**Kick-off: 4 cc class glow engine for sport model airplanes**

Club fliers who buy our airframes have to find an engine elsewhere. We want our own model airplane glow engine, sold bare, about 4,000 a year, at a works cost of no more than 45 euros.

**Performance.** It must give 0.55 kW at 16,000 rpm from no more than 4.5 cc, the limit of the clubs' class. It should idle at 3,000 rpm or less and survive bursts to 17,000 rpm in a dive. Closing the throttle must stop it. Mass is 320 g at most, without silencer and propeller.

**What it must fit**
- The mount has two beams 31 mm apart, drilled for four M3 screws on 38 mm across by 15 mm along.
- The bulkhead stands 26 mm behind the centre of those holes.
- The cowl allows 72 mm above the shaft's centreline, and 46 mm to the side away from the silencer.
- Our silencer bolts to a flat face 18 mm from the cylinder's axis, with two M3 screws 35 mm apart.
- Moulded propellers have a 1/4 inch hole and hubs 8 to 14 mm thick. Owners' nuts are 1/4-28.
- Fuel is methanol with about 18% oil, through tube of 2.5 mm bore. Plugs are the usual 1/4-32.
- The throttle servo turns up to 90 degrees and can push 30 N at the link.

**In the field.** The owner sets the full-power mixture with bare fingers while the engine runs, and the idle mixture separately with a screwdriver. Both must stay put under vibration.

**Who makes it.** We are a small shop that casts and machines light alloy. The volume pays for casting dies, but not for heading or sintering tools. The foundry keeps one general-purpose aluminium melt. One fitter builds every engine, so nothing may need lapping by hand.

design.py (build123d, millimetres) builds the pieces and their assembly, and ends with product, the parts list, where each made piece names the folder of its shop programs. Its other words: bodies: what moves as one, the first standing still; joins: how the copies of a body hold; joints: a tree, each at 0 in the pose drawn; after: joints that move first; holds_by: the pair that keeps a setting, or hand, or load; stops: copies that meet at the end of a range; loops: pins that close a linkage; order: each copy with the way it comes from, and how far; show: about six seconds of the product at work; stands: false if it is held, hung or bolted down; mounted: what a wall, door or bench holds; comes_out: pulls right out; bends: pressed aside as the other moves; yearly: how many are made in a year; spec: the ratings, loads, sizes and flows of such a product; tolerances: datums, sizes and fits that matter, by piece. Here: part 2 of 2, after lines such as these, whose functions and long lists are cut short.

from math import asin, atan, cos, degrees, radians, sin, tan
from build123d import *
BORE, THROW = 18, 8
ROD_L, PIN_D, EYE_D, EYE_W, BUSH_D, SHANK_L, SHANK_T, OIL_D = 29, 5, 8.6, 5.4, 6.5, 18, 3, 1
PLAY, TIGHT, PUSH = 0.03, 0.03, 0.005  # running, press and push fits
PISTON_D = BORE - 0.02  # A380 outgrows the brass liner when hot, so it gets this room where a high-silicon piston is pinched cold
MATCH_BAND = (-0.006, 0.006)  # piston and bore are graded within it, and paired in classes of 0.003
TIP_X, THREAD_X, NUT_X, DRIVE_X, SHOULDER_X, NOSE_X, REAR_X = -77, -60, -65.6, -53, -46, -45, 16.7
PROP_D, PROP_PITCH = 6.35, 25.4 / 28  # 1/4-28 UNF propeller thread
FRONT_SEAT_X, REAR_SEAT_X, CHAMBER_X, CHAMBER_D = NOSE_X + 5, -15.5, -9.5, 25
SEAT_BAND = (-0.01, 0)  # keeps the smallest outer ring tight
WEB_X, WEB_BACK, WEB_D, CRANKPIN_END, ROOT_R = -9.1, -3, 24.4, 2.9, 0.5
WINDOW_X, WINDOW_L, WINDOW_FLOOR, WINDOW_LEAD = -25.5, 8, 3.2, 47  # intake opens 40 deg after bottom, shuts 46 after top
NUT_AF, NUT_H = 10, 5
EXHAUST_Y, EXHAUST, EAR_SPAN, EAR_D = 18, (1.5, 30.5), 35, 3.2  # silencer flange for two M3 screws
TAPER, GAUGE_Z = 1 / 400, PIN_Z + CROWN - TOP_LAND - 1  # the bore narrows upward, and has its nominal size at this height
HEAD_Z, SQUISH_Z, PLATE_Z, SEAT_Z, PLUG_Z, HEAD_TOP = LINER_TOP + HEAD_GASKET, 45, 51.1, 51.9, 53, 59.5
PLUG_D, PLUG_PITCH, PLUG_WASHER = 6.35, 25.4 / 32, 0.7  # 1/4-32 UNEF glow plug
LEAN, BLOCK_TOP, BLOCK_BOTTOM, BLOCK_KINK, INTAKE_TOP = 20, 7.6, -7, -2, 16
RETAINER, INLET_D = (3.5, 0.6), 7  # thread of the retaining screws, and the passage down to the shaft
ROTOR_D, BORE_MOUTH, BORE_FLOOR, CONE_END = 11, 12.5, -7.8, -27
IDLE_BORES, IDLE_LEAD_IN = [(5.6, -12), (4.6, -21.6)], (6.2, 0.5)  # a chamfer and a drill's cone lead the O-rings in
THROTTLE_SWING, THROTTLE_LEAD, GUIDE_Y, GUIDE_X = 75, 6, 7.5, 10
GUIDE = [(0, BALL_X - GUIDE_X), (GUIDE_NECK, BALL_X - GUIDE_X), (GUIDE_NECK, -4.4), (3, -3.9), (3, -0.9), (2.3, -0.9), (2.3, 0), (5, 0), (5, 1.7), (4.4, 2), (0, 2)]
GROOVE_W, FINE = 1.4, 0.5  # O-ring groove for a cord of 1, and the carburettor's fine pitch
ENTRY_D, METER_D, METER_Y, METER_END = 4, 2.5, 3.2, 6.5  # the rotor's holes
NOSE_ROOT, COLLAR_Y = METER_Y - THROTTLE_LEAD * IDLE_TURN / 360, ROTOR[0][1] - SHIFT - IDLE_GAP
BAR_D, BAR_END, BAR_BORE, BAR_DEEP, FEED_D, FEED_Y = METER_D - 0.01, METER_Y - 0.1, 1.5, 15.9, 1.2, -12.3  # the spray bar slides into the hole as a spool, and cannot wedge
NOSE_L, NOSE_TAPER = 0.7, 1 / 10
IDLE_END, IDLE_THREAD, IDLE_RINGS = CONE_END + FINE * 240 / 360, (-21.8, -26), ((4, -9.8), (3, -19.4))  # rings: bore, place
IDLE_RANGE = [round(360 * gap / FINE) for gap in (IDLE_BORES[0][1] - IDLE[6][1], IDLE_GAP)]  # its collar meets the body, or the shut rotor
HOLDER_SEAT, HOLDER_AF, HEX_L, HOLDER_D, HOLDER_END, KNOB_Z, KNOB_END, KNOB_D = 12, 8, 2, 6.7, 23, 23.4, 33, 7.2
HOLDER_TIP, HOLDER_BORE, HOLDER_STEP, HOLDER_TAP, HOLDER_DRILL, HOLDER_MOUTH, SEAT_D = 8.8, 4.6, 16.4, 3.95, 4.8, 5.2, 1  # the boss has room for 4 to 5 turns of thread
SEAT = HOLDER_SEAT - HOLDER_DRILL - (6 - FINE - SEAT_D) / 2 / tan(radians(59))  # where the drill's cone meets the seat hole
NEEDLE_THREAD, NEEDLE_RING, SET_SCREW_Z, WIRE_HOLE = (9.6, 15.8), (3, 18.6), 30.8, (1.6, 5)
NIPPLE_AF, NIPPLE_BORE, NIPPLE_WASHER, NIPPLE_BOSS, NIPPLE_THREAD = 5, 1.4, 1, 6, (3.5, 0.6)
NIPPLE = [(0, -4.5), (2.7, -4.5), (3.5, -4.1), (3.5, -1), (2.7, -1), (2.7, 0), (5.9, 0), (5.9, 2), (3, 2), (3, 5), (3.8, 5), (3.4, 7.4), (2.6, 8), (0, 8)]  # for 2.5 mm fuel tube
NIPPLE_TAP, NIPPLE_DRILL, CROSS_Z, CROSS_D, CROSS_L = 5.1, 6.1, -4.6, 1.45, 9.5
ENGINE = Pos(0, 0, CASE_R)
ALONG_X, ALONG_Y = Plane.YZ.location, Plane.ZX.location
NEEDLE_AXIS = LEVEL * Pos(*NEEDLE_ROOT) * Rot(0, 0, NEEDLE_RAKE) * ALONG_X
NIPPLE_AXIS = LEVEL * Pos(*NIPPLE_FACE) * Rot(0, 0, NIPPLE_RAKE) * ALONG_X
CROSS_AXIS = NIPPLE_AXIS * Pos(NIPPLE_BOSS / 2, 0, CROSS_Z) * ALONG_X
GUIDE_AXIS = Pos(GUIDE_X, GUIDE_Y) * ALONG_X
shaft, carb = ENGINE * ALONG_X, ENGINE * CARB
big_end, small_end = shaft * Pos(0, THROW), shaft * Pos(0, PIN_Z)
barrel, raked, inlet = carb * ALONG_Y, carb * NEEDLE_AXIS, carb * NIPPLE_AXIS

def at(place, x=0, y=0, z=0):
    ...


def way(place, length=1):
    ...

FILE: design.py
def made(folder, material, finish, **more):
    return {"folder": folder, "material": material, "finish": finish, **more}


def thread(male, d, pitch, start, end, place=Pos()):
    return {"male": male, "d": d, "pitch": pitch, "from": at(place, z=start), "to": at(place, z=end)}


def put(copies, direction=None, travel=40):
    return {"put": copies.split(", "), **({"from": direction, "travel": travel} if direction else {})}


def each(name, count):
    return ", ".join(f"{name}-{n + 1}" for n in range(count))

FRONT, REAR, TOP = [-1, 0, 0], [1, 0, 0], [0, 0, 1]
product = {
    "name": "Model airplane glow engine",
    "yearly": 4000,
    "pieces": {
        "Crankcase": made("crankcase", "aluminium A380", "aluminium"),
        "Cylinder head": made("head", "aluminium A380", "aluminium"),
        "Rear cover": made("cover", "aluminium A380", "aluminium"),
        "Liner": made("liner", "brass C360", "nickel"),
        "Piston": made("piston", "aluminium A380", "aluminium"),
        "Piston pin": made("piston_pin", "bearing steel 100Cr6", "steel"),
        "Pin pad": made("pin_pad", "PTFE", "white plastic"),
        "Connecting rod": made("rod", "aluminium 7075-T6", "aluminium"),
        "Rod bush": made("bush", "phosphor bronze", "bronze"),
        "Crankshaft": made("crankshaft", "case-hardening steel 16MnCr5", "steel", threads=[thread(True, PROP_D, PROP_PITCH, TIP_X, THREAD_X)]),
        "Drive washer": made("drive_washer", "aluminium 6061-T6", "aluminium"),
        "Propeller washer": made("prop_washer", "free-cutting steel 11SMnPb30", "zinc steel"),
        "Propeller nut": made("nut", "free-cutting steel 11SMnPb30", "zinc steel", threads=[thread(False, PROP_D, PROP_PITCH, 0, NUT_H)]),
        "Head gasket": made("head_gasket", "aluminium 1050-H14", "aluminium"),
        "Cover gasket": made("cover_gasket", "card", "dark grey card"),

        "Carburettor body": made("carb_body", "aluminium A380", "aluminium", threads=[
            thread(False, 4, FINE, IDLE_BORES[1][1], CONE_END, ALONG_Y), thread(False, 3, FINE, 0, ROTOR_D / 2 - GUIDE_X, GUIDE_AXIS),
            thread(False, 6, FINE, HOLDER_SEAT, HOLDER_SEAT - HOLDER_TAP, NEEDLE_AXIS), thread(False, *NIPPLE_THREAD, 0, -NIPPLE_TAP, NIPPLE_AXIS)]),
        "Throttle rotor": made("rotor", "free-cutting steel 11SMnPb30", "steel"),
        "Throttle arm": made("arm", "PA6-GF30", "black plastic"),
        "Guide screw": made("guide_screw", "free-cutting steel 11SMnPb30", "nickel", threads=[thread(True, 3, FINE, GUIDE[3][1], GUIDE[4][1])]),
        "Idle valve": made("idle_valve", "brass C360", "brass", threads=[thread(True, 4, FINE, *IDLE_THREAD)]),
        "Needle holder": made("holder", "brass C360", "nickel", threads=[
            thread(True, 6, FINE, HOLDER_TIP, HOLDER_SEAT - 0.9), thread(False, 3, FINE, HOLDER_TIP, HOLDER_STEP - 0.5)]),
        "Needle": made("needle", "stainless steel 303", "stainless steel", threads=[thread(True, 3, FINE, *NEEDLE_THREAD)]),
        "Ratchet spring": made("ratchet", "stainless spring steel 301", "stainless steel", flexible=True),
        "Fuel nipple": made("nipple", "brass C360", "nickel", threads=[thread(True, *NIPPLE_THREAD, NIPPLE[1][1], NIPPLE[3][1])]),
        "Front bearing outer ring": {"bought": "BEARING 6800"}, "Front bearing inner ring": {"bought": "BEARING 6800"},
        "Rear bearing outer ring": {"bought": "BEARING 6901"}, "Rear bearing inner ring": {"bought": "BEARING 6901"},
        "Thrust washer": {"bought": "shim washer 10 x 13 x 0.5", "material": "spring steel", "finish": "steel"},
        "Dowel": {"bought": "spring pin ISO 8752 1 x 4", "material": "spring steel", "finish": "steel"},
        "Head screw": {"bought": "ISO4762 M2.5x12"},
        "Cover screw": {"bought": "ISO4762 M2.5x8"},
        "Arm screw": {"bought": "ISO7045 M3x6"},
        "Set screw": {"bought": "ISO4026 M3x3"},
        "Retaining screw": {"bought": "pan head screw M3.5x5", "material": "steel", "finish": "zinc steel", "threads": [thread(True, *RETAINER, 0, -5)]},
        "Glow plug": {"bought": "glow plug 1/4-32, 1.5 V", "material": "steel", "finish": "nickel", "grams": 3, "threads": [thread(True, PLUG_D, PLUG_PITCH, 0, -5.5)]},
        "Plug washer": {"bought": "copper washer of the glow plug, 6.4 x 8.8 x 0.7", "material": "copper", "finish": "copper"},
        "Nipple washer": {"bought": "fibre sealing washer 3.6 x 5.8 x 1", "material": "fibre", "finish": "dark red plastic"},
        "Base ring": {"bought": "ORING 12x1.2", "material": "rubber NBR"},
        "Inner valve ring": {"bought": "ORING 4x1", "material": "rubber NBR"},
        "Outer valve ring": {"bought": "ORING 3x1", "material": "rubber NBR"},
        "Needle ring": {"bought": "ORING 3x1", "material": "rubber NBR"},
        "Plug ball": {"bought": "BALL 1.5"},
    },
    "tolerances": {
        "Crankcase": {"features": [{"at": [x, 0, 0], "size": SEAT_BAND} for x in ((NOSE_X + FRONT_SEAT_X) / 2, (REAR_SEAT_X + CHAMBER_X) / 2)]},
        "Rod bush": {"features": [{"at": [(BUSH_D + TIGHT) / 2, 0, side * EYE_W / 4], "size": "js6"} for side in (1, -1)]},
        "Piston": {"features": [{"at": [0, PISTON_D / 2, 0], "size": MATCH_BAND}]},
        "Liner": {"features": [{"at": [0, BORE / 2, GAUGE_Z], "size": MATCH_BAND}]},
        "Carburettor body": {"features": [{"at": at(NEEDLE_AXIS, z=SEAT - 1), "d": SEAT_D, "size": "H9"}]},  # the needle seats before its knob meets the holder
        "Idle valve": {"features": [{"at": [BAR_D / 2, 0, NOSE_ROOT - NOSE_L], "size": "js6"}]},  # these two meter the idle
        "Throttle rotor": {"features": [{"at": [0, 0, (METER_Y + METER_END) / 2], "d": METER_D, "size": "H7"}]},
    },
    "bodies": {
        "case": ["Crankcase-1"],
        # the inner rings are a push fit; until a propeller is clamped on, the washers can slide up to the nut, and the nut turns freely; here all go with the shaft
        "crank": ["Crankshaft-1", "Front bearing inner ring-1", "Rear bearing inner ring-1", "Thrust washer-1", "Drive washer-1", "Propeller washer-1", "Propeller nut-1"],
        "rod": ["Connecting rod-1", "Rod bush-1", "Rod bush-2"],
        "piston": ["Piston-1", "Piston pin-1", "Pin pad-1", "Pin pad-2"],  # the pin floats in piston and rod
        "throttle": ["Throttle rotor-1", "Throttle arm-1", "Arm screw-1"],
        "needle": ["Needle-1", "Needle ring-1", "Set screw-1"],  # the set screw clamps an extension wire, which is left off
        "idle valve": ["Idle valve-1", "Inner valve ring-1", "Outer valve ring-1"],
    },
    "joins": [  # holder, guide screw, set screw and retaining screws are also locked and sealed with thread compound
        *[[copy, "Crankcase-1", "press"] for copy in ("Front bearing outer ring-1", "Rear bearing outer ring-1", "Dowel-1")],
        *[[f"Rod bush-{n}", "Connecting rod-1", "press"] for n in (1, 2)],
        *[[f"Pin pad-{n}", "Piston pin-1", "press"] for n in (1, 2)],
        ["Plug ball-1", "Carburettor body-1", "press"],
        ["Ratchet spring-1", "Needle holder-1", "clamp"],
    ],
    "joints": [
        {"name": "crank", "type": "hinge", "on": "case", "moves": "crank", "at": at(shaft, z=REAR_SEAT_X), "axis": FRONT},
        {"name": "big end", "type": "hinge", "on": "crank", "moves": "rod", "at": at(big_end), "axis": FRONT},
        {"name": "piston", "type": "slide", "on": "case", "moves": "piston", "at": at(small_end), "axis": TOP, "range": [-2 * THROW, 0]},
        {"name": "throttle", "type": "screw", "on": "case", "moves": "throttle", "at": at(barrel), "axis": way(barrel, -1), "pitch": THROTTLE_LEAD, "range": [0, THROTTLE_SWING],
         "holds_by": "hand"},  # the airplane's servo moves and holds it
        {"name": "needle", "type": "screw", "on": "case", "moves": "needle", "at": at(raked, z=HOLDER_SEAT), "axis": way(raked), "pitch": FINE, "range": [0, 14 * 360],
         "holds_by": ["Ratchet spring-1", "Needle-1"], "comes_out": True},
        {"name": "idle", "type": "screw", "on": "case", "moves": "idle valve", "at": at(barrel, z=IDLE_END), "axis": way(barrel), "pitch": FINE, "range": IDLE_RANGE,
         "after": {"throttle": THROTTLE_SWING}, "holds_by": ["Inner valve ring-1", "Carburettor body-1"]},
    ],
    "loops": [{"between": ["rod", "piston"], "at": at(small_end), "axis": FRONT}],
    "stops": [*[{"joint": "throttle", "at": end, "between": ["Throttle rotor-1", "Guide screw-1"]} for end in (0, THROTTLE_SWING)],
              *[{"joint": "idle", "at": end, "between": ["Idle valve-1", other]} for end, other in zip(IDLE_RANGE, ("Carburettor body-1", "Throttle rotor-1"))],
              {"joint": "needle", "at": 0, "between": ["Needle-1", "Carburettor body-1"]}],
    "bends": [["Ratchet spring-1", "Needle-1"]],
    "order": [
        put("Crankcase-1"),
        put("Front bearing outer ring-1, Front bearing inner ring-1", FRONT),
        put("Rear bearing outer ring-1, Rear bearing inner ring-1", REAR),
        put("Dowel-1", TOP, 10),
        put("Crankshaft-1", REAR, 100),
        {"group": "rod", "steps": [put("Connecting rod-1"), put("Rod bush-1, Rod bush-2", FRONT, 10)]},
        {"put": ["@rod"], "path": [[5.8, 0, 0], [0, 0, 50]]},
        put("Piston-1", TOP, 25),
        {"group": "pin", "steps": [put("Piston pin-1"), put("Pin pad-1", REAR, 5), put("Pin pad-2", FRONT, 5)]},
        put("@pin", REAR),
        put("Liner-1", TOP),
        put("Head gasket-1", TOP, 10),
        put("Cylinder head-1", TOP, 15),
        put(each("Head screw", 6), TOP, 25),
        put("Plug washer-1", TOP, 15),
        put("Glow plug-1", TOP, 20),
        put("Cover gasket-1", REAR, 10),
        put("Rear cover-1", REAR, 20),
        put(each("Cover screw", 4), REAR, 15),
        {"group": "idle valve", "steps": [put("Idle valve-1"), put("Inner valve ring-1", way(barrel), 20), put("Outer valve ring-1", way(barrel, -1), 12)]},
        {"group": "needle", "steps": [put("Needle-1"), put("Needle ring-1", way(raked, -1), 20), put("Set screw-1", TOP, 8)]},
        {"group": "carburettor", "steps": [
            put("Carburettor body-1"), put("Plug ball-1", way(carb * CROSS_AXIS), 6), put("@idle valve", way(barrel), 45), put("Throttle rotor-1", way(barrel), 25),
            put("Guide screw-1", way(carb * GUIDE_AXIS), 10), put("Throttle arm-1", way(barrel), 8), put("Arm screw-1", way(barrel), 12),
            put("Nipple washer-1", way(inlet), 10), put("Fuel nipple-1", way(inlet), 10), put("Needle holder-1", way(raked), 10),
            put("Ratchet spring-1", way(raked), 15), put("@needle", way(raked), 30), put("Base ring-1", way(carb, -1), 15)]},
        put("@carburettor", way(carb), 50),
        put("Retaining screw-1", way(barrel), 10),
        put("Retaining screw-2", way(barrel, -1), 10),
        *[put(copy, FRONT) for copy in ("Thrust washer-1", "Drive washer-1", "Propeller washer-1", "Propeller nut-1")],
    ],
    "show": [
        {"move": {"needle": 810, "throttle": 55}, "seconds": 1.5},
        {"move": {"crank": 720}, "seconds": 1.5, "steady": True},
        {"move": {"crank": 2880, "throttle": 0}, "seconds": 3, "steady": True},
    ],
    "stands": False,
    "mounted": ["Crankcase-1"],
    "spec": {
        "size": [100, 64, 79], "grams": 260,
        "mates": [["Crankshaft-1", "1/4-28"], ["Crankcase-1", "holes 38 x 15"]],
        "work": [{"drive": "crank", "by": "fluid", "out": "piston", "travel": 2 * THROW}],  # in use the gas drives the piston, and the piston the crank
        "loads": [{"joint": "crank", "newton_metres": 0.33}, {"joint": "piston", "newtons": 1000},
                  {"in": "Liner-1", "bar": 40}, {"joint": "throttle", "newtons": 30}],
        "flows": [
            {"of": "air", "in": at(carb, z=BLOCK_TOP), "out": at(shaft, z=WEB_X), "open": {"crank": -WINDOW_LEAD, "throttle": 0}, "shut": {"crank": 130}, "bore": 3},
            {"of": "air", "in": at(carb, z=BLOCK_TOP), "out": at(carb, z=-9), "open": {"throttle": 0}, "shut": {"throttle": THROTTLE_SWING}},
            {"of": "methanol fuel", "in": at(inlet, z=8), "out": at(carb, z=-9), "open": {"needle": 1080}, "shut": {"needle": 0}},
            {"of": "air", "in": at(shaft, z=WEB_X), "out": at(ENGINE, z=SQUISH_Z + 1), "open": {"crank": 180}, "shut": {"crank": 0}},
            {"of": "exhaust gas", "in": at(ENGINE, z=SQUISH_Z + 1), "out": at(ENGINE, 4, EXHAUST_Y - 1, EXHAUST[1]), "open": {"crank": 180}, "shut": {"crank": 0}, "bore": 4},
        ],
    },
}
